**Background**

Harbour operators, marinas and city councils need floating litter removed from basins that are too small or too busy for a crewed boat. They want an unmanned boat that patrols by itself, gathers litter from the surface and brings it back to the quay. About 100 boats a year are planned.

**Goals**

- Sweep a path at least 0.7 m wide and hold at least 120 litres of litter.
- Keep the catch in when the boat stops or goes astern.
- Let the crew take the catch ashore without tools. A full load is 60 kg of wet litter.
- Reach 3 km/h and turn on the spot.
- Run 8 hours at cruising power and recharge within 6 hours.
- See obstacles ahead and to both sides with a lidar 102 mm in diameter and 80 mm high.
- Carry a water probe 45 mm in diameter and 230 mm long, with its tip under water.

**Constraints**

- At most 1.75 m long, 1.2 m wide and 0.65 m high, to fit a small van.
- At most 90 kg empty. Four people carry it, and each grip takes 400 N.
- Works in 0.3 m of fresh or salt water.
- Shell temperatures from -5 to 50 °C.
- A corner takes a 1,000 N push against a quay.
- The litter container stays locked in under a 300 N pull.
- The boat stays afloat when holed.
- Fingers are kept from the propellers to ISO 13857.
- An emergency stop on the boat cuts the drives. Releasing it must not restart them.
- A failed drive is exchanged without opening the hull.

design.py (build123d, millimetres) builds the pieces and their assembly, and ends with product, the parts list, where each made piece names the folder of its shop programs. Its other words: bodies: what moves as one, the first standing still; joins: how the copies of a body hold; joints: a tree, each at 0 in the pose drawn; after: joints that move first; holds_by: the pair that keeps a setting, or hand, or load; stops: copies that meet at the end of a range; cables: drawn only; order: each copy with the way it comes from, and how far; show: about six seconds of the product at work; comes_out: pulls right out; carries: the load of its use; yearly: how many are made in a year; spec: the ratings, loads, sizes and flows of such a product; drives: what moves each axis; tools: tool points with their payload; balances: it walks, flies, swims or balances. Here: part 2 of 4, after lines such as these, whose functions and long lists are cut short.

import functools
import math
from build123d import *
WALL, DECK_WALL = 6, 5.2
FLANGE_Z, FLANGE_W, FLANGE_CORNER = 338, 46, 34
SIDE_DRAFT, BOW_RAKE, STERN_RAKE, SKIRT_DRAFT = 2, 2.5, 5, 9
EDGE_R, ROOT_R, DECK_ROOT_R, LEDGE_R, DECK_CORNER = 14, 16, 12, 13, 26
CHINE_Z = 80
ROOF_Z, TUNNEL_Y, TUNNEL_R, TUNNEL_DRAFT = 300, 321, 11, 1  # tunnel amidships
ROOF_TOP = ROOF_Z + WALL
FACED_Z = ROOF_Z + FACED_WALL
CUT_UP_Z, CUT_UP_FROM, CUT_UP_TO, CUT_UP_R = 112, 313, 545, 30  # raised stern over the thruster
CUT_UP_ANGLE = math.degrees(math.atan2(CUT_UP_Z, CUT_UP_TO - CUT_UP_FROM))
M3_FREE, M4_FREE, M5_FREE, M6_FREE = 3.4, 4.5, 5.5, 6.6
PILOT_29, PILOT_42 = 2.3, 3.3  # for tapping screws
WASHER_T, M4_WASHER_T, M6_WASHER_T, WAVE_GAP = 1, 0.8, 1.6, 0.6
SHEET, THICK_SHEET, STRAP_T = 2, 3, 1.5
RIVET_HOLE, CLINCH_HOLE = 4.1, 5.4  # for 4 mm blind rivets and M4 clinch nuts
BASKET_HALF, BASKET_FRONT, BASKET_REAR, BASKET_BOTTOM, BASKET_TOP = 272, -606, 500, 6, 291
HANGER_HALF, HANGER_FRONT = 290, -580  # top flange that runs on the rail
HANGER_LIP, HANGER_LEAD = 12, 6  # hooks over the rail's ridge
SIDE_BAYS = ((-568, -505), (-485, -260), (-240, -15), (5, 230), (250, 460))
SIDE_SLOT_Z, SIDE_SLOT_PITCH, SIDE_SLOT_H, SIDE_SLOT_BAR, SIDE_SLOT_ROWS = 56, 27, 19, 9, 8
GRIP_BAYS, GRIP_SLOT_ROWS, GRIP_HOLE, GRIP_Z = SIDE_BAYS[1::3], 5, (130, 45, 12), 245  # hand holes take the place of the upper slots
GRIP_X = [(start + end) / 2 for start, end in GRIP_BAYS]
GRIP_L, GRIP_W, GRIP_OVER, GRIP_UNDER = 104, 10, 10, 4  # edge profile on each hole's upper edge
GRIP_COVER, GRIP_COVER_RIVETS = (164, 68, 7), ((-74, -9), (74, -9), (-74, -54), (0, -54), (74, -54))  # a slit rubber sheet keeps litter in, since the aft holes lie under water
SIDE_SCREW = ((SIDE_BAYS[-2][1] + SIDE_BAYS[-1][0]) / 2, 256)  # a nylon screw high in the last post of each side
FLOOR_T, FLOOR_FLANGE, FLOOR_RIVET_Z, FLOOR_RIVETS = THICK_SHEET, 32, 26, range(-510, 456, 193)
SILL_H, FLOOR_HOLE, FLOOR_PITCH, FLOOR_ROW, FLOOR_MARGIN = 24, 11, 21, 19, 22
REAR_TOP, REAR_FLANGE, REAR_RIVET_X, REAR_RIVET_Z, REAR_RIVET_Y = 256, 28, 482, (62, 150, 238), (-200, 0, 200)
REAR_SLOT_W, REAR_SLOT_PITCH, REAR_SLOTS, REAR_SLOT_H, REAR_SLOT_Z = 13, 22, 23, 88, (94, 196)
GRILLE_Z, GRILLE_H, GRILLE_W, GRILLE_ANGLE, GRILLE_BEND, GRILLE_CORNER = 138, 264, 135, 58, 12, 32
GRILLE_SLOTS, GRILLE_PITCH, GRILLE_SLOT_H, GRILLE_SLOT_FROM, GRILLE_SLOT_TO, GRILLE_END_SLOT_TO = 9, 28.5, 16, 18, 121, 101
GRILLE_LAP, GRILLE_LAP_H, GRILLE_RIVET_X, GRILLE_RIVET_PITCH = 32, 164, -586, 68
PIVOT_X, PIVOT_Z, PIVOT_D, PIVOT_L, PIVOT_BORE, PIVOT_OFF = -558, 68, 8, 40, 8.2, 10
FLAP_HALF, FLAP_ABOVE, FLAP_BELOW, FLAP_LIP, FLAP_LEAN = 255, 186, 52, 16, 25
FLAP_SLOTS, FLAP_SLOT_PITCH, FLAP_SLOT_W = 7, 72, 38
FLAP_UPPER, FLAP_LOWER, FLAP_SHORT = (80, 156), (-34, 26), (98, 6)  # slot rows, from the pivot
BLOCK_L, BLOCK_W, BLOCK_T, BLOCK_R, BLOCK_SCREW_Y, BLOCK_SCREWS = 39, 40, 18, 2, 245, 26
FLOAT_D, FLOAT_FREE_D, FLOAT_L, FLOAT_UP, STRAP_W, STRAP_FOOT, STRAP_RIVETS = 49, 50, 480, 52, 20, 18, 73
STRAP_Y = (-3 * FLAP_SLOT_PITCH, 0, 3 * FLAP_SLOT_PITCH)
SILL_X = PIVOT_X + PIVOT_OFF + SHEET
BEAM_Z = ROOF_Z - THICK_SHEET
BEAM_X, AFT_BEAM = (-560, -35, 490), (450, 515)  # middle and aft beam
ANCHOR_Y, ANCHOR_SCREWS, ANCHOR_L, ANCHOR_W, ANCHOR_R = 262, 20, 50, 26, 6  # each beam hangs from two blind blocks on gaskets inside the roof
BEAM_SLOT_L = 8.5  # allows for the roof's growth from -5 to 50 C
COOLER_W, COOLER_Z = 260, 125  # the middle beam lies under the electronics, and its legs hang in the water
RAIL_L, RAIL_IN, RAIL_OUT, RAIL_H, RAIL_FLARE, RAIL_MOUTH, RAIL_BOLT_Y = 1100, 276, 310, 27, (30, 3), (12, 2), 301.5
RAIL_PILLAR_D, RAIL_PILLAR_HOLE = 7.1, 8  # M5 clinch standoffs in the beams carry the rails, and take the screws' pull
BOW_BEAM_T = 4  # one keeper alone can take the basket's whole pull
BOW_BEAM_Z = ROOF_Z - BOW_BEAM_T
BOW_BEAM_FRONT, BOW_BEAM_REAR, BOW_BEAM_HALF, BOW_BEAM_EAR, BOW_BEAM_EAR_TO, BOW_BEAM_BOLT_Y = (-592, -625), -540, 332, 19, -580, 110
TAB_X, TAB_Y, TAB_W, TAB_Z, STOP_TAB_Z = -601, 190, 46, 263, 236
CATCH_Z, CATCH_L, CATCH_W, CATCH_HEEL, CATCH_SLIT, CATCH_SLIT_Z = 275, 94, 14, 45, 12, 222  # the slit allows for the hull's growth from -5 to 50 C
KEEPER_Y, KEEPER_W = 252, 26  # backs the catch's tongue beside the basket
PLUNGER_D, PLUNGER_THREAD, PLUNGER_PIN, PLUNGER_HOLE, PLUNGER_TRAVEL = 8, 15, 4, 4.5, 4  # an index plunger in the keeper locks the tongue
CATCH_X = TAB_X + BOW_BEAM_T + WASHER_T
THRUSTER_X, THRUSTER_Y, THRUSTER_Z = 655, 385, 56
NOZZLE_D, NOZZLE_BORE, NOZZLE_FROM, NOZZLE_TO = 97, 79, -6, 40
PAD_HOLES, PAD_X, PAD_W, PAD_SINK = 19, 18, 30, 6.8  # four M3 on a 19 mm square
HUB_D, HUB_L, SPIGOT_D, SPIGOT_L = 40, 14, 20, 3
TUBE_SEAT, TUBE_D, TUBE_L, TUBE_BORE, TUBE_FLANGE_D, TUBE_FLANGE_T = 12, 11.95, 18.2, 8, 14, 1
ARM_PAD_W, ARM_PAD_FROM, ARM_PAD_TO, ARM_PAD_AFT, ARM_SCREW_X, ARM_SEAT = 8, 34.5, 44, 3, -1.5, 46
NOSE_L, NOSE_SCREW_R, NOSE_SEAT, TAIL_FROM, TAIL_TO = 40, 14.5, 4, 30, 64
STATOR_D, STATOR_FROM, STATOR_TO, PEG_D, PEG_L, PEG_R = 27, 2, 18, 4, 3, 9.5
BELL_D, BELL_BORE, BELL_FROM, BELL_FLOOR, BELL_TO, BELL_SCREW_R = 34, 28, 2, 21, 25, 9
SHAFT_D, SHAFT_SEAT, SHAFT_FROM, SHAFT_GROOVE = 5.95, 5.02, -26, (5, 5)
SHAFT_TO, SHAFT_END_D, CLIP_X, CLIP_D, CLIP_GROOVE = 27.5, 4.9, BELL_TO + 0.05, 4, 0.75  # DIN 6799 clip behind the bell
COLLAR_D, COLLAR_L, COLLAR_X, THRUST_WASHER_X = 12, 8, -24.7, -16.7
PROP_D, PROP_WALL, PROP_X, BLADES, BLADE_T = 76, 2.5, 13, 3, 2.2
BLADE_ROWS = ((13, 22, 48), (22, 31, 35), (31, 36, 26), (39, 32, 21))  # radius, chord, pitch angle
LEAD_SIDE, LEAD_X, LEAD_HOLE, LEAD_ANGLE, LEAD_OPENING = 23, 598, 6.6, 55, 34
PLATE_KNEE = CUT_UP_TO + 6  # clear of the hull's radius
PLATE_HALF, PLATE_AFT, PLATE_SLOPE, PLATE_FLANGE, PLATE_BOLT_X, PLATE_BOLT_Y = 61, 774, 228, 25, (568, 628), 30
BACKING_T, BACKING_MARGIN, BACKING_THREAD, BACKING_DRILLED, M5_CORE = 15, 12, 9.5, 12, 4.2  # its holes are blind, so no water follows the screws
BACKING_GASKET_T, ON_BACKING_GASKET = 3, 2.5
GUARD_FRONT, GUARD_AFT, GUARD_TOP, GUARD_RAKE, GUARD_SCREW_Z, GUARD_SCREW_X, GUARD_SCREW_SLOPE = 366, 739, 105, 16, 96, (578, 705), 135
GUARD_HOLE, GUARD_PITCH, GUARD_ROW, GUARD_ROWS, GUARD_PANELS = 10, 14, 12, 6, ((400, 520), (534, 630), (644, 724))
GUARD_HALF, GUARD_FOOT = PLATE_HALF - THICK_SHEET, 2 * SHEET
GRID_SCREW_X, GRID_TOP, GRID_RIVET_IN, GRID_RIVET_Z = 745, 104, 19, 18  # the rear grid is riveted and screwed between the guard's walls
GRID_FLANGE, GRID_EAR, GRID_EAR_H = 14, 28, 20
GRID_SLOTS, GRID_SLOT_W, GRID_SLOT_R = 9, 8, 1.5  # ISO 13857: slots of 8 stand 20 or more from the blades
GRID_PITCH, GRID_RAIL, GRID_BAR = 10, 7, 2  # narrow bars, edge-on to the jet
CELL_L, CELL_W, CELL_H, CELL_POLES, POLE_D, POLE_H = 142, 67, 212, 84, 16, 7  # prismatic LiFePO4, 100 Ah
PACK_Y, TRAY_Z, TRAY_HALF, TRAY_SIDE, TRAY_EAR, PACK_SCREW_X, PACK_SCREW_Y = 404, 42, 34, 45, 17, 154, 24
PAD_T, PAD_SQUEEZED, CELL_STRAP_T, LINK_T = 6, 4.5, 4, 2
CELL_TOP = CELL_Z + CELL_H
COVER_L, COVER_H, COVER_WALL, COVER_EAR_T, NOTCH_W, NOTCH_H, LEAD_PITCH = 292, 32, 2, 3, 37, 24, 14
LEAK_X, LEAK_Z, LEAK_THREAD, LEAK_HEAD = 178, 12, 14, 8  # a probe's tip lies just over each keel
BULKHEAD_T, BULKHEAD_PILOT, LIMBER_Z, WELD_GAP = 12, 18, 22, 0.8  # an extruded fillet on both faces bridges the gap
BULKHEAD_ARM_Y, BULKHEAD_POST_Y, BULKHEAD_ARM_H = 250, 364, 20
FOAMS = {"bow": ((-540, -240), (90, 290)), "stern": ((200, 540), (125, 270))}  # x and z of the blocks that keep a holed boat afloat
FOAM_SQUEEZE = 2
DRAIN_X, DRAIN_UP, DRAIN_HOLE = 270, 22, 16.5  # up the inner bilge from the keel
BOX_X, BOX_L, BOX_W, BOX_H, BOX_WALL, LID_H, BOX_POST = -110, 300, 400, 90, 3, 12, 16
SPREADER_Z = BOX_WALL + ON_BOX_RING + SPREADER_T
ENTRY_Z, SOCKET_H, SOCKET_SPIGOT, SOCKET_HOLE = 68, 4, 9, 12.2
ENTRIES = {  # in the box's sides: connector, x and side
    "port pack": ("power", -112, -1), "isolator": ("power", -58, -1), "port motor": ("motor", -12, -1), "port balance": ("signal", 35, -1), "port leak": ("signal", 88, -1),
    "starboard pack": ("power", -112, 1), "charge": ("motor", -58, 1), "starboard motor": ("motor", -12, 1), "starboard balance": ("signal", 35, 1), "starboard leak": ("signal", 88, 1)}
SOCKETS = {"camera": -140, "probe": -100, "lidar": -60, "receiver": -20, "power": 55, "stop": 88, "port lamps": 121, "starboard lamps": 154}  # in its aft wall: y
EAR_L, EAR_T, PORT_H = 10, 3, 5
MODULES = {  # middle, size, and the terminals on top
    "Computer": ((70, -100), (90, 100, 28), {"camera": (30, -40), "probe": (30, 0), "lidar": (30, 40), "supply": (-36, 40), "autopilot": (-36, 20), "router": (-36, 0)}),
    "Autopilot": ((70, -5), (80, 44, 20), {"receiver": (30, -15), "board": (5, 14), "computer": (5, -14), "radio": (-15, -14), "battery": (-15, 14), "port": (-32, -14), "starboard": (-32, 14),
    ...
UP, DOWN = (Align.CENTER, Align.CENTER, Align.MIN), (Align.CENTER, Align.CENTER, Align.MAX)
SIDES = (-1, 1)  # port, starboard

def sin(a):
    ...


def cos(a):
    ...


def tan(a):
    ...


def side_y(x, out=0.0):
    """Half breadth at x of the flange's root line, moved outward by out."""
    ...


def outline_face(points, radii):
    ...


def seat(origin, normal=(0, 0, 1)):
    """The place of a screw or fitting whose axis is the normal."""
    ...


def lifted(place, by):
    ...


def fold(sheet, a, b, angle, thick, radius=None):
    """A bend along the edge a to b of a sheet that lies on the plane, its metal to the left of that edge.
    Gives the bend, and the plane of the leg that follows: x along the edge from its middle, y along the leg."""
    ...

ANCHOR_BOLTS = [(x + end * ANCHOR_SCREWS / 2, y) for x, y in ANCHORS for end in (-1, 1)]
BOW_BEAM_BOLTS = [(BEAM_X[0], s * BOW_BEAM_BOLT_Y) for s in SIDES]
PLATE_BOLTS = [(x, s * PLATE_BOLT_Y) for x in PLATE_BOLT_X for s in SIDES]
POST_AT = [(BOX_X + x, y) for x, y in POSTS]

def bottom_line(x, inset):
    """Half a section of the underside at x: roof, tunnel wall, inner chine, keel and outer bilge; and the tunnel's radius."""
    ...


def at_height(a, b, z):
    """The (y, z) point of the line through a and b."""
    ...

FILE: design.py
def beam_holes(x):
    """Of the beam at x: slots across the boat for the screws into the roof, and holes for the rails' standoffs."""
    with BuildSketch() as holes:
        with Locations(*(bolt for bolt in ANCHOR_BOLTS + BOW_BEAM_BOLTS if abs(bolt[0] - x) < ANCHOR_L)):
            SlotOverall(BEAM_SLOT_L, M5_FREE, rotation=90)
        with Locations(*((x, s * RAIL_BOLT_Y) for s in SIDES)):
            Circle(RAIL_PILLAR_D / 2)
    return holes.sketch


def anchor_blank():
    with BuildPart() as block:
        with BuildSketch():
            RectangleRounded(ANCHOR_L, ANCHOR_W, ANCHOR_R)
        extrude(amount=BACKING_T)
    return block.part


def make_beam_anchor():
    """Its holes are blind, and the basket's weight only presses it harder on its gasket."""
    with BuildPart() as block:
        add(anchor_blank())
        for end in (-1, 1):
            add(blind_m5(Pos(end * ANCHOR_SCREWS / 2, 0), BACKING_THREAD, BACKING_DRILLED), mode=Mode.SUBTRACT)
    return block.part


def make_anchor_gasket():
    with BuildPart() as gasket:
        with BuildSketch():
            RectangleRounded(ANCHOR_L, ANCHOR_W, ANCHOR_R)
            with GridLocations(ANCHOR_SCREWS, 0, 2, 1):
                Circle(M5_FREE / 2, mode=Mode.SUBTRACT)
        extrude(amount=BACKING_GASKET_T)
    return gasket.part


def make_bow_beam():
    """Each side has two tabs: the catch turns on one; its tongue bears on the other, which carries the plunger."""
    t, sheet, root, tabs = BOW_BEAM_T, Plane.XY.offset(BOW_BEAM_Z), TAB_X + 2 * BOW_BEAM_T, ((TAB_Y, TAB_W), (KEEPER_Y, KEEPER_W))
    with BuildPart() as beam:
        with BuildSketch(sheet):
            with BuildLine():
                ThreePointArc((BOW_BEAM_FRONT[1], -BOW_BEAM_HALF), (BOW_BEAM_FRONT[0], 0), (BOW_BEAM_FRONT[1], BOW_BEAM_HALF))
                half = [(BOW_BEAM_FRONT[1], BOW_BEAM_HALF), (BOW_BEAM_EAR_TO, BOW_BEAM_HALF), (BOW_BEAM_REAR, RAIL_OUT)]
                Polyline(*half, *((x, -y) for x, y in half[::-1]))
            make_face()
            for y, wide in tabs:
                with Locations((root, -y), (root, y)):
                    Rectangle(40, wide + t, align=(Align.MAX, Align.CENTER), mode=Mode.SUBTRACT)
                    with GridLocations(0, wide + t, 1, 2):
                        with Locations((-17, 0)):
                            SlotOverall(42, t, mode=Mode.SUBTRACT)  # bend reliefs
            add(beam_holes(BEAM_X[0]), mode=Mode.SUBTRACT)
        extrude(amount=t)
        for s in SIDES:
            ends = [(BOW_BEAM_EAR_TO, s * BOW_BEAM_HALF), (BOW_BEAM_FRONT[1], s * BOW_BEAM_HALF)][::s]
            bend, leg = fold(sheet, *ends, -90, t)
            add(bend)
            with BuildSketch(leg) as ear:
                Rectangle(BOW_BEAM_EAR_TO - BOW_BEAM_FRONT[1], BOW_BEAM_EAR, align=(Align.CENTER, Align.MIN))
                fillet(ear.vertices().group_by(Axis.Y)[-1], 4)
            extrude(amount=t)
            for y, wide in tabs:
                bend, leg = fold(sheet, (root, s * y + wide / 2), (root, s * y - wide / 2), -90, t)
                add(bend)
                with BuildSketch(leg) as tab:
                    Rectangle(wide, BOW_BEAM_Z - t - TAB_Z, align=(Align.CENTER, Align.MIN))
                    fillet(tab.vertices().group_by(Axis.Y)[-1], 5)
                    with Locations((0, BOW_BEAM_Z - t - CATCH_Z)):
                        Circle((M5_FREE if y == TAB_Y else PLUNGER_D) / 2, mode=Mode.SUBTRACT)  # M8 x 1 in the keeper
                extrude(amount=t)
    return beam.part


def make_middle_beam():
    """The heat posts stand on it, and its legs give their heat to the water."""
    sheet, half = Plane.XY.offset(BEAM_Z), COOLER_W / 2
    with BuildPart() as beam:
        with BuildSketch(sheet):
            with Locations((BOX_X, 0)):
                Rectangle(COOLER_W, 2 * RAIL_OUT)
            with Locations(*POST_AT):
                Circle(M5_FREE / 2, mode=Mode.SUBTRACT)
            add(beam_holes(BEAM_X[1]), mode=Mode.SUBTRACT)
        extrude(amount=THICK_SHEET)
        for s in SIDES:
            bend, leg = fold(sheet, *[(BOX_X + half, s * RAIL_OUT), (BOX_X - half, s * RAIL_OUT)][::s], -90, THICK_SHEET)
            add(bend)
            with BuildSketch(leg) as fin:
                Rectangle(COOLER_W, BEAM_Z - THICK_SHEET - COOLER_Z, align=(Align.CENTER, Align.MIN))
                fillet(fin.vertices().group_by(Axis.Y)[-1], 40)
            extrude(amount=THICK_SHEET)
    return beam.part


def make_aft_beam():
    """Its turned-down apron is the basket's rear stop."""
    sheet, root = Plane.XY.offset(BEAM_Z), BASKET_REAR - THICK_SHEET
    half, (front, rear) = TAB_Y + TAB_W, AFT_BEAM
    with BuildPart() as beam:
        with BuildSketch(sheet):
            with Locations((front, 0)):
                RectangleRounded(rear - front, 2 * RAIL_OUT, 5, align=(Align.MIN, Align.CENTER))
            with Locations((root, 0)):
                Rectangle(30, 2 * half + THICK_SHEET, align=(Align.MIN, Align.CENTER), mode=Mode.SUBTRACT)
                with GridLocations(0, 2 * half + THICK_SHEET, 1, 2):
                    with Locations((11, 0)):
                        SlotOverall(30, THICK_SHEET, mode=Mode.SUBTRACT)  # bend reliefs
            add(beam_holes(BEAM_X[2]), mode=Mode.SUBTRACT)
        extrude(amount=THICK_SHEET)
        bend, leg = fold(sheet, (root, -half), (root, half), -90, THICK_SHEET)
        add(bend)
        with BuildSketch(leg) as apron:
            Rectangle(2 * half, BEAM_Z - THICK_SHEET - STOP_TAB_Z, align=(Align.CENTER, Align.MIN))
            fillet(apron.vertices().group_by(Axis.Y)[-1], 8)
        extrude(amount=THICK_SHEET)
    return beam.part


def make_catch():
    """About its pivot and middle plane. The tongue enters a slit in the basket's side; swung inboard, the heel meets the beam."""
    with BuildPart() as catch:
        with BuildSketch():
            Circle(CATCH_W / 2 + 2)
            with Locations((CATCH_L / 2, 0)):
                RectangleRounded(CATCH_L, CATCH_W, 3)
            with Locations((CATCH_HEEL, 0)):
                RectangleRounded(CATCH_W, BOW_BEAM_Z - CATCH_Z, 3, align=(Align.CENTER, Align.MAX))
            Circle(2.65, mode=Mode.SUBTRACT)
            with Locations((KEEPER_Y - TAB_Y, 0)):
                Circle(PLUNGER_HOLE / 2, mode=Mode.SUBTRACT)
        extrude(amount=THICK_SHEET / 2, both=True)
    return catch.part


def make_plunger_body():
    """The end of its thread lies on z = 0."""
    with BuildPart() as body:
        Cylinder(PLUNGER_D / 2, PLUNGER_THREAD, align=UP)
        chamfer(body.edges().group_by(Axis.Z)[0], 0.6)
        with BuildSketch(Plane.XY.offset(PLUNGER_THREAD)):
            RegularPolygon(5, 6, major_radius=False)
        extrude(amount=5)
        Hole(PLUNGER_PIN / 2 + 0.03)
    return body.part


def make_plunger():
    with BuildPart() as plunger:
        with BuildSketch(Plane.XZ):
            low = PLUNGER_THREAD + 5.05
            add(outline_face([(0, -PLUNGER_TRAVEL), (PLUNGER_PIN / 2, -PLUNGER_TRAVEL), (PLUNGER_PIN / 2, low), (5.5, low), (5.5, low + 6), (9, low + 10), (9, low + 17), (0, low + 17)], [0, 0.4, 0, 0, 3, 2, 4, 0]))
        revolve(axis=Axis.Z)
    return plunger.part


# ================================================================ basket
GRILLE_RIVETS = [(GRILLE_RIVET_X, GRILLE_Z + k * GRILLE_RIVET_PITCH) for k in (-1, 0, 1)]
GRIP_RIVETS = [(middle + x, GRIP_Z + z) for middle in GRIP_X for x, z in GRIP_COVER_RIVETS]
LOW_RIVETS, CORNER_RIVETS = [(x, FLOOR_RIVET_Z) for x in FLOOR_RIVETS], [(REAR_RIVET_X, z) for z in REAR_RIVET_Z]


def make_starboard_side():
    sheet, top = Plane.XZ.offset(-BASKET_HALF), BASKET_TOP - 2 * SHEET
    with BuildPart() as side:
        with BuildSketch(sheet):
            add(outline_face([(BASKET_FRONT, BASKET_BOTTOM), (BASKET_REAR, BASKET_BOTTOM), (BASKET_REAR, top), (HANGER_FRONT - SHEET, top), (HANGER_FRONT - SHEET, BASKET_TOP), (BASKET_FRONT, BASKET_TOP)], [3, 3, 0, 0, 0, 3]))
            with Locations((HANGER_FRONT - SHEET / 2, top)):
                SlotOverall(6, SHEET, rotation=90, mode=Mode.SUBTRACT)  # bend relief
            for start, end in SIDE_BAYS:
                rows = range(2 if start < PIVOT_X else 0, GRIP_SLOT_ROWS if (start, end) in GRIP_BAYS else SIDE_SLOT_ROWS)
                with Locations(*(((start + end) / 2, SIDE_SLOT_Z + k * SIDE_SLOT_PITCH + SIDE_SLOT_BAR * (k >= SIDE_SLOT_ROWS / 2)) for k in rows)):
                    RectangleRounded(end - start, SIDE_SLOT_H, 3, mode=Mode.SUBTRACT)
            with Locations((CATCH_X + THICK_SHEET / 2, CATCH_SLIT_Z)):
                Rectangle(CATCH_SLIT, CATCH_Z + CATCH_W / 2 - CATCH_SLIT_Z, align=(Align.CENTER, Align.MIN), mode=Mode.SUBTRACT)
            with Locations(*LOW_RIVETS, *CORNER_RIVETS, *GRILLE_RIVETS, *GRIP_RIVETS):
                Circle(RIVET_HOLE / 2, mode=Mode.SUBTRACT)
            with Locations((PIVOT_X, PIVOT_Z), SIDE_SCREW):
                Circle(3.1, mode=Mode.SUBTRACT)
            with Locations(*((x, GRIP_Z) for x in GRIP_X)):
                RectangleRounded(*GRIP_HOLE, align=(Align.CENTER, Align.MAX), mode=Mode.SUBTRACT)
        extrude(amount=SHEET)
        bend, leg = fold(sheet, (BASKET_REAR, top), (HANGER_FRONT, top), -90, SHEET)
        add(bend)
        half, wide = (BASKET_REAR - HANGER_FRONT) / 2, HANGER_HALF - BASKET_HALF - 3 * SHEET
        with BuildSketch(leg):
            Rectangle(2 * half, wide, align=(Align.CENTER, Align.MIN))
        extrude(amount=SHEET)
        bend, leg = fold(leg, (half, wide), (-half, wide), -90, SHEET)
        add(bend)
        with BuildSketch(leg) as lip:
            Rectangle(2 * half, HANGER_LIP - 2 * SHEET, align=(Align.CENTER, Align.MIN))
            fillet(lip.vertices().group_by(Axis.Y)[-1], HANGER_LEAD)
        extrude(amount=SHEET)
    return side.part


def make_port_side():
    with BuildPart() as side:
        mirror(make_starboard_side(), Plane.XZ)
    return side.part


def make_basket_grip():
    """A length of edge profile along x; the edge that it sits on lies on z = 0."""
    half = GRIP_W / 2
    with BuildPart() as grip:
        with BuildSketch(Plane.YZ):
            add(outline_face([(-half, -GRIP_UNDER), (half, -GRIP_UNDER), (half, GRIP_OVER), (-half, GRIP_OVER)], [4.5, 4.5, 1.5, 1.5]))
            Rectangle(SHEET, 2 * GRIP_OVER, align=(Align.CENTER, Align.MIN), mode=Mode.SUBTRACT)
        extrude(amount=GRIP_L / 2, both=True)
    return grip.part


def make_grip_cover():
    """Lies on the outside of a hand hole, whose upper edge is on z = 0; it is free under the grip, and slit down its middle."""
    (long, high, above), below = GRIP_COVER, GRIP_UNDER + 1
    with BuildPart() as cover:
        with BuildSketch(Plane.XZ):
            with Locations((0, above)):
                Rectangle(long, high, align=(Align.CENTER, Align.MAX))
            with Locations((0, -below)):
                Rectangle(GRIP_L + 4, 40, align=(Align.CENTER, Align.MIN), mode=Mode.SUBTRACT)
                Rectangle(1, GRIP_HOLE[1] - below - 2, align=(Align.CENTER, Align.MAX), mode=Mode.SUBTRACT)
            with Locations(*GRIP_COVER_RIVETS):
                Circle(RIVET_HOLE / 2, mode=Mode.SUBTRACT)
        extrude(amount=-SHEET)
    return cover.part


def make_bow_grille():
    """Starboard, about the height of its middle: turned over, it serves to port."""
    sheet = Plane.XZ.offset(-BASKET_HALF - SHEET)
    with BuildPart() as grille:
        with BuildSketch(sheet):
            with Locations((BASKET_FRONT, 0)):
                Rectangle(5, GRILLE_H, align=(Align.MIN, Align.CENTER))
                RectangleRounded(GRILLE_LAP, GRILLE_LAP_H, 3, align=(Align.MIN, Align.CENTER))
            with Locations(*((x, z - GRILLE_Z) for x, z in GRILLE_RIVETS)):
                Circle(RIVET_HOLE / 2, mode=Mode.SUBTRACT)
        extrude(amount=SHEET)
        bend, leg = fold(sheet, (BASKET_FRONT, GRILLE_H / 2), (BASKET_FRONT, -GRILLE_H / 2), -GRILLE_ANGLE, SHEET, GRILLE_BEND)
        add(bend)
        with BuildSketch(leg) as wing:
            Rectangle(GRILLE_H, GRILLE_W, align=(Align.CENTER, Align.MIN))
            fillet(wing.vertices().group_by(Axis.Y)[-1], GRILLE_CORNER)
            for k in range(GRILLE_SLOTS):
                end = GRILLE_END_SLOT_TO if k in (0, GRILLE_SLOTS - 1) else GRILLE_SLOT_TO
                with Locations(((k - GRILLE_SLOTS // 2) * GRILLE_PITCH, GRILLE_SLOT_FROM)):
                    RectangleRounded(GRILLE_SLOT_H, end - GRILLE_SLOT_FROM, 3, align=(Align.CENTER, Align.MIN), mode=Mode.SUBTRACT)
        extrude(amount=SHEET)
    return grille.part


def staggered(x0, x1, y_middle, rows, pitch, row):
    """Middles of a perforation between x0 and x1; odd rows are one hole shorter."""
    count = int((x1 - x0) / pitch) + 1
    return [((x0 + x1) / 2 + (i - (count - k % 2 - 1) / 2) * pitch, y_middle + (k - (rows - 1) / 2) * row) for k in range(rows) for i in range(count - k % 2)]


def perforated(face, middles, d):
    return Face(face.outer_wire(), [Wire([Edge.make_circle(d / 2, Plane(origin=(x, y, 0)))]) for x, y in middles])


def make_basket_floor():
    """A tray: two side flanges, a rear flange, and a sill in front that stops the flap upright."""
    sheet, relief = Plane.XY.offset(BASKET_BOTTOM), 4
    front, rear, half = SILL_X + 2 * FLOOR_T, BASKET_REAR - SHEET - 2 * FLOOR_T, BASKET_HALF - SHEET - 2 * FLOOR_T
    middle = (front + rear) / 2
    rows = 2 * int((half - FLOOR_MARGIN) / FLOOR_ROW) + 1
    with BuildPart() as floor:
        blank = outline_face([(front, -half), (rear, -half), (rear, half), (front, half)], 0)
        extrude(sheet * perforated(blank, staggered(front + FLOOR_MARGIN, rear - FLOOR_MARGIN, 0, rows, FLOOR_PITCH, FLOOR_ROW), FLOOR_HOLE), FLOOR_T, dir=(0, 0, 1), clean=False)
        edges = [((front + relief, -half), (rear - relief, -half), FLOOR_FLANGE, [middle - x for x in FLOOR_RIVETS]),
                 ((rear - relief, half), (front + relief, half), FLOOR_FLANGE, [x - middle for x in FLOOR_RIVETS]),
                 ((rear, relief - half), (rear, half - relief), FLOOR_FLANGE, REAR_RIVET_Y),
                 ((front, half - relief), (front, relief - half), SILL_H, [])]
        flanges = []
        for a, b, high, rivets in edges:
            bend, leg = fold(sheet, a, b, 90, FLOOR_T)
            with BuildSketch(leg, mode=Mode.PRIVATE) as flange:
                Rectangle((Vector(b) - Vector(a)).length, high - 2 * FLOOR_T, align=(Align.CENTER, Align.MIN))
                fillet(flange.vertices().group_by(Axis.Y)[-1], 4)
                for at in rivets:
                    with Locations((at, FLOOR_RIVET_Z - BASKET_BOTTOM - 2 * FLOOR_T)):
                        Circle(RIVET_HOLE / 2, mode=Mode.SUBTRACT)
            flanges += [bend, Solid.extrude(flange.sketch.face(), leg.z_dir * FLOOR_T)]
        add(flanges)
    return floor.part


def make_basket_rear():
    sheet, half, foot = Plane.YZ.offset(BASKET_REAR - SHEET), BASKET_HALF - 3 * SHEET, BASKET_BOTTOM + FLOOR_FLANGE + 4
    with BuildPart() as wall:
        with BuildSketch(sheet):
            with Locations((0, BASKET_BOTTOM + SHEET)):
                Rectangle(2 * half, REAR_TOP - BASKET_BOTTOM - SHEET, align=(Align.CENTER, Align.MIN))
            with Locations(*((0, z) for z in REAR_SLOT_Z)):
                with GridLocations(REAR_SLOT_PITCH, 0, REAR_SLOTS, 1):
                    RectangleRounded(REAR_SLOT_W, REAR_SLOT_H, 3, mode=Mode.SUBTRACT)
            with Locations(*((y, FLOOR_RIVET_Z) for y in REAR_RIVET_Y)):
                Circle(RIVET_HOLE / 2, mode=Mode.SUBTRACT)
        extrude(amount=SHEET)
        for s in SIDES:
            bend, leg = fold(sheet, *[(s * half, foot), (s * half, REAR_TOP)][::s], -90, SHEET)
            add(bend)
            with BuildSketch(leg) as flange:
                Rectangle(REAR_TOP - foot, REAR_FLANGE - 2 * SHEET, align=(Align.CENTER, Align.MIN))
                fillet(flange.vertices().group_by(Axis.Y)[-1], 4)
                with Locations(*((s * ((foot + REAR_TOP) / 2 - z), BASKET_REAR - 2 * SHEET - REAR_RIVET_X) for z in REAR_RIVET_Z)):
                    Circle(RIVET_HOLE / 2, mode=Mode.SUBTRACT)
            extrude(amount=SHEET)
    return wall.part


# ================================================================ flap, upright about its pivot
STRAP_RIVET_AT = [(y, FLOAT_UP + end * STRAP_RIVETS / 2) for y in STRAP_Y for end in (-1, 1)]
BLOCK_SCREW_AT = [(s * BLOCK_SCREW_Y, end * BLOCK_SCREWS / 2) for s in SIDES for end in (-1, 1)]


def make_flap():
    sheet, top = Plane.YZ.offset(PIVOT_OFF), FLAP_ABOVE - 2 * SHEET
    with BuildPart() as flap:
        with BuildSketch(sheet):
            add(outline_face([(-FLAP_HALF, -FLAP_BELOW), (FLAP_HALF, -FLAP_BELOW), (FLAP_HALF, top), (-FLAP_HALF, top)], [4, 4, 0, 0]))
            for k in range(FLAP_SLOTS):
                y = (k - FLAP_SLOTS // 2) * FLAP_SLOT_PITCH
                rows = ((FLAP_SHORT[0], FLAP_UPPER[1]), (FLAP_LOWER[0], FLAP_SHORT[1])) if y in STRAP_Y else (FLAP_UPPER, FLAP_LOWER)
                for low, high in rows:
                    with Locations((y, (low + high) / 2)):
                        RectangleRounded(FLAP_SLOT_W, high - low, 2, mode=Mode.SUBTRACT)
            with Locations(*STRAP_RIVET_AT):
                Circle(RIVET_HOLE / 2, mode=Mode.SUBTRACT)
            with Locations(*BLOCK_SCREW_AT):
                Circle(M4_FREE / 2, mode=Mode.SUBTRACT)
        extrude(amount=SHEET)
        bend, leg = fold(sheet, (FLAP_HALF, top), (-FLAP_HALF, top), 90, SHEET)
        add(bend)
        with BuildSketch(leg) as lip:
            Rectangle(2 * FLAP_HALF, FLAP_LIP - 2 * SHEET, align=(Align.CENTER, Align.MIN))
            fillet(lip.vertices().group_by(Axis.Y)[-1], 4)
        extrude(amount=SHEET)
    return flap.part


BLOCK_Y = BASKET_HALF - SHEET - M6_WASHER_T - PIVOT_L / 2


def make_pivot_block():
    """About the pivot and its own middle, screw holes toward -y."""
    with BuildPart() as block:
        with BuildSketch(Plane.XZ):
            with Locations((PIVOT_OFF, 0)):
                RectangleRounded(BLOCK_T, BLOCK_W, BLOCK_R, align=(Align.MAX, Align.CENTER))
            Circle(PIVOT_BORE / 2, mode=Mode.SUBTRACT)
        extrude(amount=BLOCK_L / 2, both=True)
        with BuildSketch(Plane.YZ):
            with Locations((BLOCK_SCREW_Y - BLOCK_Y, 0)):
                with GridLocations(0, BLOCK_SCREWS, 1, 2):
                    Circle(PILOT_42 / 2)
        extrude(amount=BLOCK_T, both=True, mode=Mode.SUBTRACT)
    return block.part


def make_float():
    with BuildPart() as body:
        Cylinder(FLOAT_FREE_D / 2, FLOAT_L)  # closed-cell foam, squeezed by its straps
    return body.part


def make_float_strap():
    """Its feet lie on z = 0, along x."""
    sheet, root, straight = Plane.XY, FLOAT_D / 2 + 2 * STRAP_T, FLOAT_D / 2 - 2 * STRAP_T
    with BuildPart() as strap:
        with BuildSketch(sheet) as feet:
            with GridLocations(2 * root + STRAP_FOOT, 0, 2, 1):
                Rectangle(STRAP_FOOT, STRAP_W)
            fillet(feet.vertices().group_by(Axis.X)[0] + feet.vertices().group_by(Axis.X)[-1], 4)
            with GridLocations(STRAP_RIVETS, 0, 2, 1):
                Circle(RIVET_HOLE / 2, mode=Mode.SUBTRACT)
        extrude(amount=STRAP_T)
        for s in SIDES:
            bend, leg = fold(sheet, (s * root, s * STRAP_W / 2), (s * root, -s * STRAP_W / 2), 90, STRAP_T)
            add(bend)
            with BuildSketch(leg):
                Rectangle(STRAP_W, straight, align=(Align.CENTER, Align.MIN))
            extrude(amount=STRAP_T)
        add(fold(leg, (STRAP_W / 2, straight), (-STRAP_W / 2, straight), -180, STRAP_T, FLOAT_D / 2)[0])
    return strap.part


# ================================================================ thruster: the shaft lies along x, which points aft
ARMS = (0, 90, 180, 270)
PAD_Z = CUT_UP_Z - THICK_SHEET - THRUSTER_Z
PAD_SCREWS = [(PAD_X + i * PAD_HOLES / 2, k * PAD_HOLES / 2) for i in (-1, 1) for k in (-1, 1)]
NOSE_SCREWS = [(s * NOSE_SCREW_R, 0) for s in SIDES]
LEAD_WAY = Vector(-cos(LEAD_ANGLE), sin(LEAD_ANGLE) * cos(45), sin(LEAD_ANGLE) * sin(45))
LEAD_START = Vector(0.5, PEG_R * cos(45), PEG_R * sin(45))


def along_x(x, way=1, y=0, z=0):
    return seat((x, y, z), (way, 0, 0))


def arm_seat(angle, radius):
    return Rot(angle, 0, 0) * Pos(ARM_SCREW_X, 0, radius)


def make_nozzle():
    """The duct, with its mounting pad, pockets for the motor's arms, and the tail cone on three vanes."""
    outer, inner = NOZZLE_D / 2, NOZZLE_BORE / 2
    with BuildPart() as nozzle:
        with BuildSketch():
            with BuildLine():
                Polyline((NOZZLE_TO, inner + 3), (NOZZLE_TO, inner), (5, inner))
                ThreePointArc((5, inner), (-1, inner + 1), (NOZZLE_FROM, inner + 4))
                Line((NOZZLE_FROM, inner + 4), (NOZZLE_FROM, outer - 1.5))
                ThreePointArc((NOZZLE_FROM, outer - 1.5), (NOZZLE_FROM + 0.7, outer - 0.4), (NOZZLE_FROM + 2, outer))
                ThreePointArc((NOZZLE_FROM + 2, outer), (18, outer - 1.5), (NOZZLE_TO, inner + 3))
            make_face()
            with BuildLine():
                Polyline((TAIL_TO, 0), (TAIL_TO - 14, 0), (NOZZLE_TO + 2, 11), (TAIL_FROM + 6, HUB_D / 2 - 4), (TAIL_FROM, HUB_D / 2 - 3), (TAIL_FROM, HUB_D / 2), (TAIL_FROM + 6, HUB_D / 2))
                ThreePointArc((TAIL_FROM + 6, HUB_D / 2), (TAIL_TO - 12, 13), (TAIL_TO, 0))
            make_face()
        revolve(axis=Axis.X)
        with BuildSketch(Plane.XY.offset(HUB_D / 2 - 2)):
            with Locations(((TAIL_FROM + NOZZLE_TO) / 2, 0)):
                SlotOverall(NOZZLE_TO - TAIL_FROM - 2, 2.4)
        vane = extrude(amount=inner - HUB_D / 2 + 3, mode=Mode.PRIVATE)
        add([vane.rotate(Axis.X, a) for a in (0, 120, 240)])
        with BuildSketch(Plane.XY.offset(PAD_Z)):
            with Locations((PAD_X, 0)):
                RectangleRounded(PAD_W, PAD_W, 5.5)
        extrude(amount=inner + 1 - PAD_Z)
        with Locations(*((x, y, PAD_Z) for x, y in PAD_SCREWS)):
            Cylinder(2, 9, align=DOWN, mode=Mode.SUBTRACT)  # M3 inserts
        with Locations(*(arm_seat(a, ARM_PAD_TO) for a in ARMS)):
            with Locations((ARM_PAD_AFT - ARM_SCREW_X, 0)):
                Box(20, ARM_PAD_W + 0.4, 8, align=(Align.MAX, Align.CENTER, Align.MAX), mode=Mode.SUBTRACT)
            Cylinder(1.6, 10, mode=Mode.SUBTRACT)
        with Locations(*(arm_seat(a, ARM_SEAT) for a in ARMS)):
            Cylinder(3, 10, align=UP, mode=Mode.SUBTRACT)
    return nozzle.part


def make_motor_base():
    with BuildPart() as base:
        with BuildSketch(Plane.XY.offset(HUB_D / 2 - 2)):
            with Locations((-HUB_L / 2, 0)):
                SlotOverall(HUB_L - 1, 4.5)
        with BuildSketch(Plane.XY.offset(ARM_PAD_FROM + 1)):
            with Locations((ARM_SCREW_X, 0)):
                SlotOverall(8, 4)
        arm = loft(mode=Mode.PRIVATE)
        add([arm.rotate(Axis.X, a) for a in ARMS])
        with Locations(*(arm_seat(a, ARM_PAD_TO) for a in ARMS)):
            Box(2 * (ARM_PAD_AFT - ARM_SCREW_X), ARM_PAD_W, ARM_PAD_TO - ARM_PAD_FROM, align=DOWN)
            Cylinder(PILOT_29 / 2, 8.5, align=DOWN, mode=Mode.SUBTRACT)
        with BuildSketch():
            front, floor, recess = -HUB_L - SPIGOT_L, TUBE_FLANGE_T - HUB_L, TUBE_FLANGE_D / 2 + 0.4
            Polygon((floor, TUBE_SEAT / 2), (STATOR_FROM, TUBE_SEAT / 2), (STATOR_FROM, TUBE_SEAT / 2 + 2), (0, TUBE_SEAT / 2 + 2),
                    (0, HUB_D / 2), (-HUB_L, HUB_D / 2), (-HUB_L, SPIGOT_D / 2), (front + 0.5, SPIGOT_D / 2), (front, SPIGOT_D / 2 - 0.5), (front, recess), (floor, recess), align=None)
        revolve(axis=Axis.X)
        with Locations(along_x(0, 1, -PEG_R)):
            Cylinder(PEG_D / 2, STATOR_FROM + PEG_L, align=UP)  # keys the stator
        with Locations(*(along_x(-HUB_L, 1, y, z) for y, z in NOSE_SCREWS)):
            Cylinder(PILOT_29 / 2, 11, align=UP, mode=Mode.SUBTRACT)
        with Locations(seat(LEAD_START, LEAD_WAY)):
            Cylinder(LEAD_HOLE / 2, 25, align=UP, mode=Mode.SUBTRACT)
    return base.part


def tube_profile():
    """(x, radius) of the bearing tube's outside, from its aft end."""
    r, shoulder = TUBE_D / 2, TUBE_FLANGE_T - HUB_L
    return [(TUBE_L, r - 0.4), (TUBE_L - 0.4, r), (shoulder, r), (shoulder, TUBE_FLANGE_D / 2), (-HUB_L, TUBE_FLANGE_D / 2)]


def make_bearing_tube():
    """Centres the stator on the bushes, and sets the rotor's end play."""
    with BuildPart() as tube:
        with BuildSketch():
            Polygon((-HUB_L, TUBE_BORE / 2), (TUBE_L, TUBE_BORE / 2), *tube_profile(), align=None)
        revolve(axis=Axis.X)
    return tube.part


def make_nose_cone():
    with BuildPart() as cone:
        with BuildSketch():
            with BuildLine():
                tip, bore = -HUB_L - NOSE_L, SPIGOT_D / 2 + 0.2
                Polyline((tip, 0), (tip + 10, 0), (tip + 18, bore), (-HUB_L - 0.6, bore), (-HUB_L, bore + 0.6), (-HUB_L, HUB_D / 2), (-HUB_L - 10, HUB_D / 2))
                Spline((-HUB_L - 10, HUB_D / 2), (tip + 12, 14.5), (tip, 0), tangents=((-1, 0), (0, -1)))
            make_face()
        revolve(axis=Axis.X)
        with Locations(*(along_x(-HUB_L - NOSE_SEAT, -1, y, z) for y, z in NOSE_SCREWS)):
            Cylinder(3, NOSE_L, align=UP, mode=Mode.SUBTRACT)
            Cylinder(1.6, NOSE_L, mode=Mode.SUBTRACT)
    return cone.part


def make_propeller(hand):
    with BuildPart() as propeller:
        sections = []
        for radius, chord, pitch in BLADE_ROWS:
            with BuildSketch(Plane(origin=(PROP_X, 0, radius), x_dir=(sin(pitch), hand * cos(pitch), 0), z_dir=(0, 0, 1)), mode=Mode.PRIVATE) as section:
                SlotOverall(chord, BLADE_T)
            sections.append(section.sketch)
        blade = loft(sections, mode=Mode.PRIVATE)
        add([blade.rotate(Axis.X, k * 360 / BLADES) for k in range(BLADES)])
        with Locations(along_x(BELL_FROM + 0.5)):
            Cylinder(HUB_D / 2, BELL_TO + PROP_WALL - BELL_FROM - 0.5, align=UP)
            Cylinder(PROP_D / 2, 80, mode=Mode.INTERSECT)
        with Locations(along_x(BELL_TO)):
            Cylinder(BELL_D / 2 + 0.15, 40, align=DOWN, mode=Mode.SUBTRACT)
        with Locations(along_x(BELL_FROM + 0.5)):
            Cone(BELL_D / 2 + 0.75, BELL_D / 2 - 0.25, 1, align=UP, mode=Mode.SUBTRACT)  # lead-in
        with Locations(*(along_x(BELL_TO, 1, s * BELL_SCREW_R) for s in SIDES)):
            Cylinder(M3_FREE / 2, 10, mode=Mode.SUBTRACT)
        with Locations(along_x(BELL_TO)):
            Cylinder(5, 10, mode=Mode.SUBTRACT)  # clears the shaft's clip
    return propeller.part


def make_port_propeller():
    return make_propeller(-1)


def make_starboard_propeller():
    return make_propeller(1)


def make_stator():
    """Nine wound teeth, coated all over."""
    with BuildPart() as stator:
        with BuildSketch(Plane.YZ.offset(STATOR_FROM)):
            Circle(STATOR_D / 2)
            with PolarLocations(STATOR_D / 2, 9):
                Rectangle(5, 1.5, mode=Mode.SUBTRACT)
            Circle(TUBE_SEAT / 2, mode=Mode.SUBTRACT)
        extrude(amount=STATOR_TO - STATOR_FROM)
        with Locations(along_x(STATOR_FROM, 1, -PEG_R)):
            Cylinder(PEG_D / 2 + 0.25, PEG_L + 1, align=UP, mode=Mode.SUBTRACT)
    return stator.part


def make_magnet_bell():
    with BuildPart() as bell:
        with Locations(along_x(BELL_FROM)):
            Cylinder(BELL_D / 2, BELL_TO - BELL_FROM, align=UP)
            chamfer(bell.edges().sort_by(Axis.X)[-1], 0.5)
            Cylinder(BELL_BORE / 2, BELL_FLOOR - BELL_FROM, align=UP, mode=Mode.SUBTRACT)
            Hole(2.5)
        with Locations(*(along_x(BELL_TO, 1, s * BELL_SCREW_R) for s in SIDES)):
            Cylinder(1.5, BELL_TO - BELL_FLOOR, align=DOWN, mode=Mode.SUBTRACT)  # M3
    return bell.part

def shaft_profile():
    """(x, radius) from the nose end: a groove for the collar's set screw, the journals, the bell's press seat and the clip's groove."""
    r, seat_r, groove_r, middle, half = SHAFT_D / 2, SHAFT_SEAT / 2, SHAFT_GROOVE[0] / 2, COLLAR_X + COLLAR_L / 2, SHAFT_GROOVE[1] / 2
    return [(SHAFT_FROM, r - 0.4), (SHAFT_FROM + 0.4, r), (middle - half, r), (middle - half, groove_r), (middle + half, groove_r), (middle + half, r),
            (BELL_FLOOR, r), (BELL_FLOOR, seat_r), (CLIP_X, seat_r), (CLIP_X, CLIP_D / 2), (CLIP_X + CLIP_GROOVE, CLIP_D / 2),
            (CLIP_X + CLIP_GROOVE, SHAFT_END_D / 2), (SHAFT_TO - 0.3, SHAFT_END_D / 2), (SHAFT_TO, SHAFT_END_D / 2 - 0.3)]


def make_shaft():
    with BuildPart() as shaft:
        with BuildSketch():
            Polygon((SHAFT_FROM, 0), (SHAFT_TO, 0), *shaft_profile()[::-1], align=None)
        revolve(axis=Axis.X)
    return shaft.part


def make_flange_bush():
    """6 x 8 x 6, flange 12."""
    with BuildPart() as bush:
        Cylinder(TUBE_BORE / 2, 5, align=DOWN)
        chamfer(bush.edges().sort_by(Axis.Z)[0], 0.4)
        Cylinder(6, 1, align=UP)
        Hole(3)
    return bush.part


def make_collar():
    """DIN 705, 6 mm."""
    with BuildPart() as collar:
        with Locations(along_x(COLLAR_X)):
            Cylinder(COLLAR_D / 2, COLLAR_L, align=UP)
            chamfer(collar.edges().filter_by(GeomType.CIRCLE), 0.4)
            Hole(3)
        with Locations((COLLAR_X + COLLAR_L / 2, 0, 0)):
            Cylinder(2, COLLAR_D, align=UP, mode=Mode.SUBTRACT)  # M4
    return collar.part


# ================================================================ thruster plate and guard, about the thruster's centre plane
PLATE_ROOT = PLATE_KNEE + 2 * THICK_SHEET * tan(CUT_UP_ANGLE / 2)
SLOPE_SCREW = (PLATE_KNEE - GUARD_SCREW_SLOPE * cos(CUT_UP_ANGLE) + (CUT_UP_Z - GUARD_SCREW_Z) * sin(CUT_UP_ANGLE), CUT_UP_Z - GUARD_SCREW_SLOPE * sin(CUT_UP_ANGLE) - (CUT_UP_Z - GUARD_SCREW_Z) * cos(CUT_UP_ANGLE))
GUARD_SCREWS, GRID_SCREW = [(x, GUARD_SCREW_Z) for x in GUARD_SCREW_X] + [SLOPE_SCREW], (GRID_SCREW_X, GUARD_SCREW_Z)
GRID_RIVET = (GUARD_AFT + (GRID_RIVET_Z - GUARD_FOOT) * tan(GUARD_RAKE) - GRID_RIVET_IN / cos(GUARD_RAKE), GRID_RIVET_Z)


def make_thruster_plate():
    t, half, gap = THICK_SHEET, PLATE_HALF - 2 * THICK_SHEET, 8
    flat, deep = Plane.XY.offset(CUT_UP_Z - t), PLATE_FLANGE - 2 * t
    with BuildPart() as plate:
        with BuildSketch(flat):
            with Locations((PLATE_ROOT, 0)):
                Rectangle(PLATE_AFT - PLATE_ROOT, 2 * half, align=(Align.MIN, Align.CENTER))
            with Locations(*PLATE_BOLTS):
                Circle(M5_FREE / 2, mode=Mode.SUBTRACT)
            with Locations((LEAD_X, LEAD_SIDE)):
                Circle(LEAD_OPENING / 2, mode=Mode.SUBTRACT)
        extrude(amount=t)
        with Locations(*((THRUSTER_X + x, y, CUT_UP_Z) for x, y in PAD_SCREWS)):
            CounterSinkHole(M3_FREE / 2, PAD_SINK / 2, counter_sink_angle=90)
        bend, slope = fold(flat, (PLATE_ROOT, half), (PLATE_ROOT, -half), -CUT_UP_ANGLE, t)
        add(bend)
        with BuildSketch(slope):
            Rectangle(2 * half, PLATE_SLOPE, align=(Align.CENTER, Align.MIN))
        extrude(amount=t)
        for s in SIDES:
            runs = ((flat, [(PLATE_AFT, s * half), (PLATE_ROOT + gap, s * half)][::s]), (slope, [(s * half, gap), (s * half, PLATE_SLOPE - 55)][::s]))
            for sheet, ends in runs:
                bend, leg = fold(sheet, *ends, -90, t)
                add(bend)
                with BuildSketch(leg) as flange:
                    Rectangle((Vector(ends[1]) - Vector(ends[0])).length, deep, align=(Align.CENTER, Align.MIN))
                    fillet(flange.vertices().group_by(Axis.Y)[-1], 5)
                extrude(amount=t)
        with BuildSketch(Plane.XZ):
            with Locations(*GUARD_SCREWS, GRID_SCREW):
                Circle(M4_FREE / 2)
        extrude(amount=PLATE_HALF + 1, both=True, mode=Mode.SUBTRACT)
    return plate.part


def slope_z(x, below):
    """Height at x of a line parallel to the plate's slope."""
    return CUT_UP_Z + (x - PLATE_KNEE) * tan(CUT_UP_ANGLE) - below / cos(CUT_UP_ANGLE)


def make_guard():
    t, half, under = SHEET, GUARD_HALF - 2 * SHEET, CUT_UP_Z - GUARD_TOP
    knee, foot = PLATE_KNEE + under * tan(CUT_UP_ANGLE / 2), GUARD_FOOT
    rake = lambda z: (z - foot) * tan(GUARD_RAKE)
    holes = []
    for start, end in GUARD_PANELS:
        for x, z in staggered(start + GUARD_HOLE / 2, end - GUARD_HOLE / 2, 47, GUARD_ROWS, GUARD_PITCH, GUARD_ROW):
            hole = (x + rake(z) - 6, z)
            if z < slope_z(x + rake(z), PLATE_FLANGE + GUARD_HOLE / 2 + 1) and math.dist(hole, GRID_RIVET) > GUARD_PITCH:
                holes.append(hole)
    with BuildPart() as guard:
        floor = outline_face([(GUARD_FRONT, -half), (GUARD_AFT, -half), (GUARD_AFT, half), (GUARD_FRONT, half)], 0)
        extrude(perforated(floor, staggered(GUARD_FRONT + 16, GUARD_AFT - 16, 0, 7, GUARD_PITCH, GUARD_ROW), GUARD_HOLE), t, dir=(0, 0, 1))
        corners = [(GUARD_FRONT, foot), (GUARD_AFT, foot), (GUARD_AFT + rake(GUARD_TOP), GUARD_TOP), (knee, GUARD_TOP), (GUARD_FRONT, slope_z(GUARD_FRONT, under))]
        side = perforated(outline_face(corners, [0, 0, 4, 10, 2]), holes, GUARD_HOLE)
        for s in SIDES:
            add(fold(Plane.XY, *[(GUARD_AFT, s * half), (GUARD_FRONT, s * half)][::s], 90, t)[0])
            extrude(Plane.XZ.offset(-s * GUARD_HALF) * side, t, dir=(0, -s, 0))
        with BuildSketch(Plane.XZ):
            with Locations(*GUARD_SCREWS):
                Circle(CLINCH_HOLE / 2)
            with Locations(GRID_SCREW):
                Circle(M4_FREE / 2)
            with Locations(GRID_RIVET):
                Circle(RIVET_HOLE / 2)
        extrude(amount=GUARD_HALF + 1, both=True, mode=Mode.SUBTRACT)
    return guard.part


def grid_plane():
    """The grid's aft face: x runs across, y up the rake, and z forward."""
    return Plane(origin=(GUARD_AFT, 0, GUARD_FOOT), x_dir=(0, -1, 0), z_dir=(-cos(GUARD_RAKE), 0, sin(GUARD_RAKE)))


def make_guard_grid():
    """A channel with two rows of slots; its flanges lie inside the guard's walls, each with an ear at top and bottom."""
    t, sheet = THICK_SHEET, grid_plane()
    half, flange, ear = GUARD_HALF - SHEET - 2 * t, GRID_FLANGE - 2 * t, GRID_EAR - 2 * t
    high = (GRID_TOP - GUARD_FOOT) / cos(GUARD_RAKE) - 2 * t * tan(GUARD_RAKE)
    slot = (high - 2 * GRID_RAIL - GRID_BAR) / 2
    with BuildPart() as grid:
        with BuildSketch(sheet):
            with Locations((0, high / 2)):
                Rectangle(2 * half, high)
                with GridLocations(GRID_PITCH, slot + GRID_BAR, GRID_SLOTS, 2):
                    RectangleRounded(GRID_SLOT_W, slot, GRID_SLOT_R, mode=Mode.SUBTRACT)
        extrude(amount=t)
        for s in SIDES:
            bend, leg = fold(sheet, *[(s * half, 0), (s * half, high)][::s], 90, t)
            add(bend)
            with BuildSketch(leg):
                level_top = high - ear * tan(GUARD_RAKE)
                corners = [(0, 0), (0, ear), (GRID_EAR_H, ear), (GRID_EAR_H, flange), (level_top - GRID_EAR_H, flange), (level_top - GRID_EAR_H, ear), (level_top, ear), (high, 0)]
                add(outline_face([(s * (high / 2 - up), out) for up, out in corners], [0, 4, 4, 4, 4, 4, 4, 0]))
            extrude(amount=t)
        with BuildSketch(Plane.XZ):
            with Locations(GRID_SCREW):
                Circle(CLINCH_HOLE / 2)
            with Locations(GRID_RIVET):
                Circle(RIVET_HOLE / 2)
        extrude(amount=GUARD_HALF, both=True, mode=Mode.SUBTRACT)
    return grid.part


def backing_plan(bolt_holes=0):
    with BuildSketch() as outline:
        with Locations((sum(PLATE_BOLT_X) / 2, 0)):
            RectangleRounded(PLATE_BOLT_X[1] - PLATE_BOLT_X[0] + 2 * BACKING_MARGIN, 2 * (PLATE_BOLT_Y + BACKING_MARGIN), BACKING_MARGIN)
        with Locations((LEAD_X, LEAD_SIDE)):
            Circle(DRAIN_HOLE / 2, mode=Mode.SUBTRACT)
        if bolt_holes:
            with Locations(*PLATE_BOLTS):
                Circle(bolt_holes / 2, mode=Mode.SUBTRACT)
    return outline.sketch


def backing_blank():
    """The thruster's socket passes through it, and holds it on its gasket while the thruster is off."""
    with BuildPart() as plate:
        extrude(backing_plan(), BACKING_T)
    return plate.part


def make_backing_gasket():
    with BuildPart() as gasket:
        extrude(backing_plan(M5_FREE), BACKING_GASKET_T)
    return gasket.part


def blind_m5(place, thread, drilled):
    """The bodies of a tapped hole that runs up from the place."""
    return [place * Solid.make_cylinder(2.5, thread), place * Solid.make_cylinder(M5_CORE / 2, drilled), lifted(place, drilled) * Solid.make_cone(M5_CORE / 2, 0, 0.3 * M5_CORE)]


def make_backing_plate():
    with BuildPart() as plate:
        add(backing_blank())
        for x, y in PLATE_BOLTS:
            add(blind_m5(Pos(x, y), BACKING_THREAD, BACKING_DRILLED), mode=Mode.SUBTRACT)
    return plate.part


# ================================================================ cell packs, about the middle of a pack
PACK_SCREWS = [(end * PACK_SCREW_X, s * PACK_SCREW_Y) for end in (-1, 1) for s in SIDES]
POLES = [cell * CELL_L / 2 + pole * CELL_POLES / 2 for cell in (-1, 1) for pole in (-1, 1)]
TAPS = [POLES[0], POLES[1], POLES[-1]]  # plus, link and minus
BULKHEAD_TOP = CELL_TOP - SHEET


def pontoon_inside(x, z, inset):
    """y of the starboard pontoon's inner and outer wall, above the chine."""
    _, roof, chine, *_ = bottom_line(x, inset)[0]
    return at_height(roof, chine, z)[0], side_y(x, -(FLANGE_Z - z) * tan(SIDE_DRAFT) - inset / cos(SIDE_DRAFT))


def bulkhead_plan():
    """The starboard pontoon's inside at the bulkhead's narrower face, in y and z; its foot is cut off to let bilge water pass."""
    x, inset, arm_top = PACK_SCREW_X + BULKHEAD_T / 2, WALL + WELD_GAP, ROOF_TOP + BULKHEAD_ARM_H
    _, roof, chine, keel_in, keel_out, bilge = bottom_line(x, inset)[0]
    outer = lambda z: (pontoon_inside(x, z, inset)[1], z)
    z = CHINE_Z
    for _ in range(8):
        z = keel_out[1] + (outer(z)[0] - keel_out[0]) * (bilge[1] - keel_out[1]) / (bilge[0] - keel_out[0])
    corners = [(BULKHEAD_POST_Y, BULKHEAD_TOP), (BULKHEAD_POST_Y, arm_top), (BULKHEAD_ARM_Y, arm_top), (BULKHEAD_ARM_Y, FACED_Z), at_height(roof, chine, FACED_Z),
               chine, at_height(chine, keel_in, LIMBER_Z), at_height(keel_out, bilge, LIMBER_Z), outer(z), outer(BULKHEAD_TOP)]
    with BuildSketch() as outline:
        add(outline_face(corners, [5.5, 12, 12, 0, TUNNEL_R, 2 * EDGE_R, 0, 0, 2 * EDGE_R, 0]))
        with Locations((PACK_Y, 150)):
            SlotOverall(130, 70, rotation=90, mode=Mode.SUBTRACT)
    return outline.sketch


def make_bulkhead():
    with BuildPart() as bulkhead:
        extrude(Plane.YZ * bulkhead_plan(), BULKHEAD_T / 2, both=True)
        with Locations(*((0, PACK_Y + s * PACK_SCREW_Y, BULKHEAD_TOP) for s in SIDES)):
            Cylinder(PILOT_42 / 2, BULKHEAD_PILOT, align=DOWN, mode=Mode.SUBTRACT)
    return bulkhead.part


def foam_block(end):
    """The place of a starboard block on its pontoon's middle line; its length, height and mean width; and the angles at which its sides close aft and downward."""
    (x0, x1), (low, high) = FOAMS[end]
    z = (low + high) / 2
    front, rear = (pontoon_inside(x, z, WALL - FOAM_SQUEEZE) for x in (x0, x1))
    a, b = Vector(x0, sum(front) / 2, z), Vector(x1, sum(rear) / 2, z)
    wide = [outer - inner for inner, outer in (front, rear)]
    taper = math.degrees(math.atan2(wide[0] - wide[1], 2 * (x1 - x0)))
    return Plane(origin=(a + b) / 2, x_dir=b - a, z_dir=(0, 0, 1)).location, (x1 - x0, high - low, round(sum(wide) / 2)), (round(taper, 1), (SIDE_DRAFT + TUNNEL_DRAFT) / 2)


def make_foam(end):
    _, (long, high, wide), (taper, draft) = foam_block(end)
    with BuildPart() as block:
        Box(long, 2 * wide, high)
        for s in SIDES:
            split(bisect_by=Plane(origin=(0, s * wide / 2, 0), z_dir=(tan(taper), s, -tan(draft))), keep=Keep.BOTTOM)
    return block.part


def make_bow_foam():
    return make_foam("bow")


def make_stern_foam():
    return make_foam("stern")


def make_cell_tray():
    sheet, t, end = Plane.XY.offset(TRAY_Z), SHEET, CELL_L + 0.5 - SHEET
    half = TRAY_HALF - t
    with BuildPart() as tray:
        with BuildSketch(sheet):
            Rectangle(2 * end, 2 * half)
        extrude(amount=t)
        for s in SIDES:
            bend, leg = fold(sheet, (s * (end - 3), s * half), (-s * (end - 3), s * half), 90, t)
            add(bend)
            with BuildSketch(leg) as side:
                Rectangle(2 * end - 6, TRAY_SIDE, align=(Align.CENTER, Align.MIN))
                fillet(side.vertices().group_by(Axis.Y)[-1], 8)
            extrude(amount=t)
            wide, high = half - 2, CELL_TOP - TRAY_Z - 4 * t
            bend, leg = fold(sheet, (s * end, -s * wide), (s * end, s * wide), 90, t)
            add(bend)
            with BuildSketch(leg):
                Rectangle(2 * wide, high, align=(Align.CENTER, Align.MIN))
            extrude(amount=t)
            bend, leg = fold(leg, (wide, high), (-wide, high), -90, t)
            add(bend)
            with BuildSketch(leg) as ear:
                Rectangle(2 * wide, TRAY_EAR, align=(Align.CENTER, Align.MIN))
                fillet(ear.vertices().group_by(Axis.Y)[-1], 4)
            extrude(amount=t)
        with Locations(*((x, y, CELL_TOP) for x, y in PACK_SCREWS)):
            Hole(M4_FREE / 2, 2 * t)
    return tray.part


def make_cell_pad():
    with BuildPart() as pad:
        with BuildSketch():
            RectangleRounded(2 * CELL_L - 8, CELL_W - 5, 5)
        extrude(amount=PAD_T)
    return pad.part


def make_cell_strap():
    with BuildPart() as strap:
        with BuildSketch():
            with Locations((-PACK_SCREW_X - 10, 0)):
                RectangleRounded(PACK_SCREW_X + LEAK_X + 22, CELL_W, 6, align=(Align.MIN, Align.CENTER))
            with Locations((LEAK_X, 0)):
                Circle(SOCKET_HOLE / 2, mode=Mode.SUBTRACT)
            with Locations(*((x, 0) for x in POLES)):
                Circle(POLE_D / 2 + 2, mode=Mode.SUBTRACT)
            with Locations(*PACK_SCREWS):
                Circle(M4_FREE / 2, mode=Mode.SUBTRACT)
        extrude(amount=CELL_STRAP_T)
    return strap.part


def make_pack_cover():
    """Over poles, link and fuses; the notch in its front is open to the bottom, so it drops over the leads of a wired pack."""
    with BuildPart() as cover:
        with BuildSketch():
            RectangleRounded(2 * PACK_SCREW_X + 20, CELL_W, 6)
            with Locations(*PACK_SCREWS):
                Circle(M4_FREE / 2, mode=Mode.SUBTRACT)
        extrude(amount=COVER_EAR_T)
        Box(COVER_L, CELL_W, COVER_H, align=UP)
        fillet(cover.edges().group_by(Axis.Z)[-1], 3)
        Box(COVER_L - 2 * COVER_WALL, CELL_W - 2 * COVER_WALL, COVER_H - COVER_WALL, align=UP, mode=Mode.SUBTRACT)
        with Locations((COVER_WALL - COVER_L / 2, 0)):
            Box(NOTCH_W, NOTCH_W, NOTCH_H, align=(Align.MAX, Align.CENTER, Align.MIN), mode=Mode.SUBTRACT)
    return cover.part


def make_leak_probe():
    with BuildPart() as probe:
        add(make_fitting(12, LEAK_THREAD, 17, LEAK_HEAD, flats=True))
        Cylinder(3, CELL_TOP + CELL_STRAP_T - LEAK_Z, align=DOWN)
    return probe.part


def make_cell():
    with BuildPart() as cell:
        Box(CELL_L, CELL_W, CELL_H, align=UP)
        fillet(cell.edges().filter_by(Axis.Z), 4)
        with Locations((0, 0, CELL_H)):
            with GridLocations(CELL_POLES, 0, 2, 1):
                Cylinder(POLE_D / 2, POLE_H, align=UP)
        with Locations((0, 0, CELL_H + POLE_H)):
            with GridLocations(CELL_POLES, 0, 2, 1):
                Hole(3, 12)  # M6
    return cell.part


def make_cell_link():
    with BuildPart() as link:
        with BuildSketch():
            SlotCenterToCenter(2 * POLES[2], 20)
            with GridLocations(2 * POLES[2], 0, 2, 1):
                Circle(M6_FREE / 2, mode=Mode.SUBTRACT)
        extrude(amount=LINK_T)
    return link.part


LUG_L, LUG_BARREL, SENSE_L, SENSE_T, FUSE_L, FUSE_W, FUSE_H = 24, 8, 22, 1, 30, 20, 20


def make_ring_terminal(thick, long, bore):
    with BuildPart() as lug:
        with BuildSketch():
            with Locations((5, 0)):
                SlotCenterToCenter(10, 12)
        extrude(amount=thick)
        with Locations(along_x(long, -1, 0, LUG_BARREL / 2)):
            Cylinder(LUG_BARREL / 2, long - 10, align=UP)
            Cylinder(bore / 2, 10, align=UP, mode=Mode.SUBTRACT)
        Hole(3.2)
    return lug.part


def make_cable_lug():
    return make_ring_terminal(LINK_T, LUG_L, 6.2)


def make_sense_fuse():
    return make_ring_terminal(SENSE_T, SENSE_L, 2)


def make_pack_fuse():
    """Its foot is screwed to the pole, and the plus lead into its far end."""
    with BuildPart() as fuse:
        with BuildSketch():
            with Locations((5, 0)):
                SlotCenterToCenter(10, 14)
        extrude(amount=LINK_T)
        with Locations((FUSE_L, 0)):
            Box(FUSE_L - 9, FUSE_W, FUSE_H, align=(Align.MAX, Align.CENTER, Align.MIN))
        with Locations(along_x(FUSE_L, -1, 0, FUSE_H / 2)):
            Cylinder(3.1, 10, align=UP, mode=Mode.SUBTRACT)
        Hole(3.2)
    return fuse.part


# ================================================================ electronics box, about the middle of its underside
BOX_POSTS = [(end * (BOX_L - BOX_POST) / 2, s * (BOX_W - BOX_POST) / 2) for end in (-1, 1) for s in SIDES]
ENTRY_SEATS = {  # connector and place
    **{name: (kind, seat((x, s * BOX_W / 2, ENTRY_Z), (0, s, 0))) for name, (kind, x, s) in ENTRIES.items()},
    **{name: ("signal", along_x(BOX_L / 2, 1, y, ENTRY_Z)) for name, y in SOCKETS.items()}}
MODULE_PLACES = [(name, Pos(*at, SPREADER_Z)) for name, (at, _, _) in MODULES.items()] + [("Speed controller", Pos(MODULES["Speed controller"][0][0], -MODULES["Speed controller"][0][1], SPREADER_Z) * Rot(0, 0, 180))]
MODULE_SCREWS = [tuple((place * Pos(0, s * (MODULES[name][1][1] + EAR_L) / 2)).position)[:2] for name, place in MODULE_PLACES for s in SIDES]
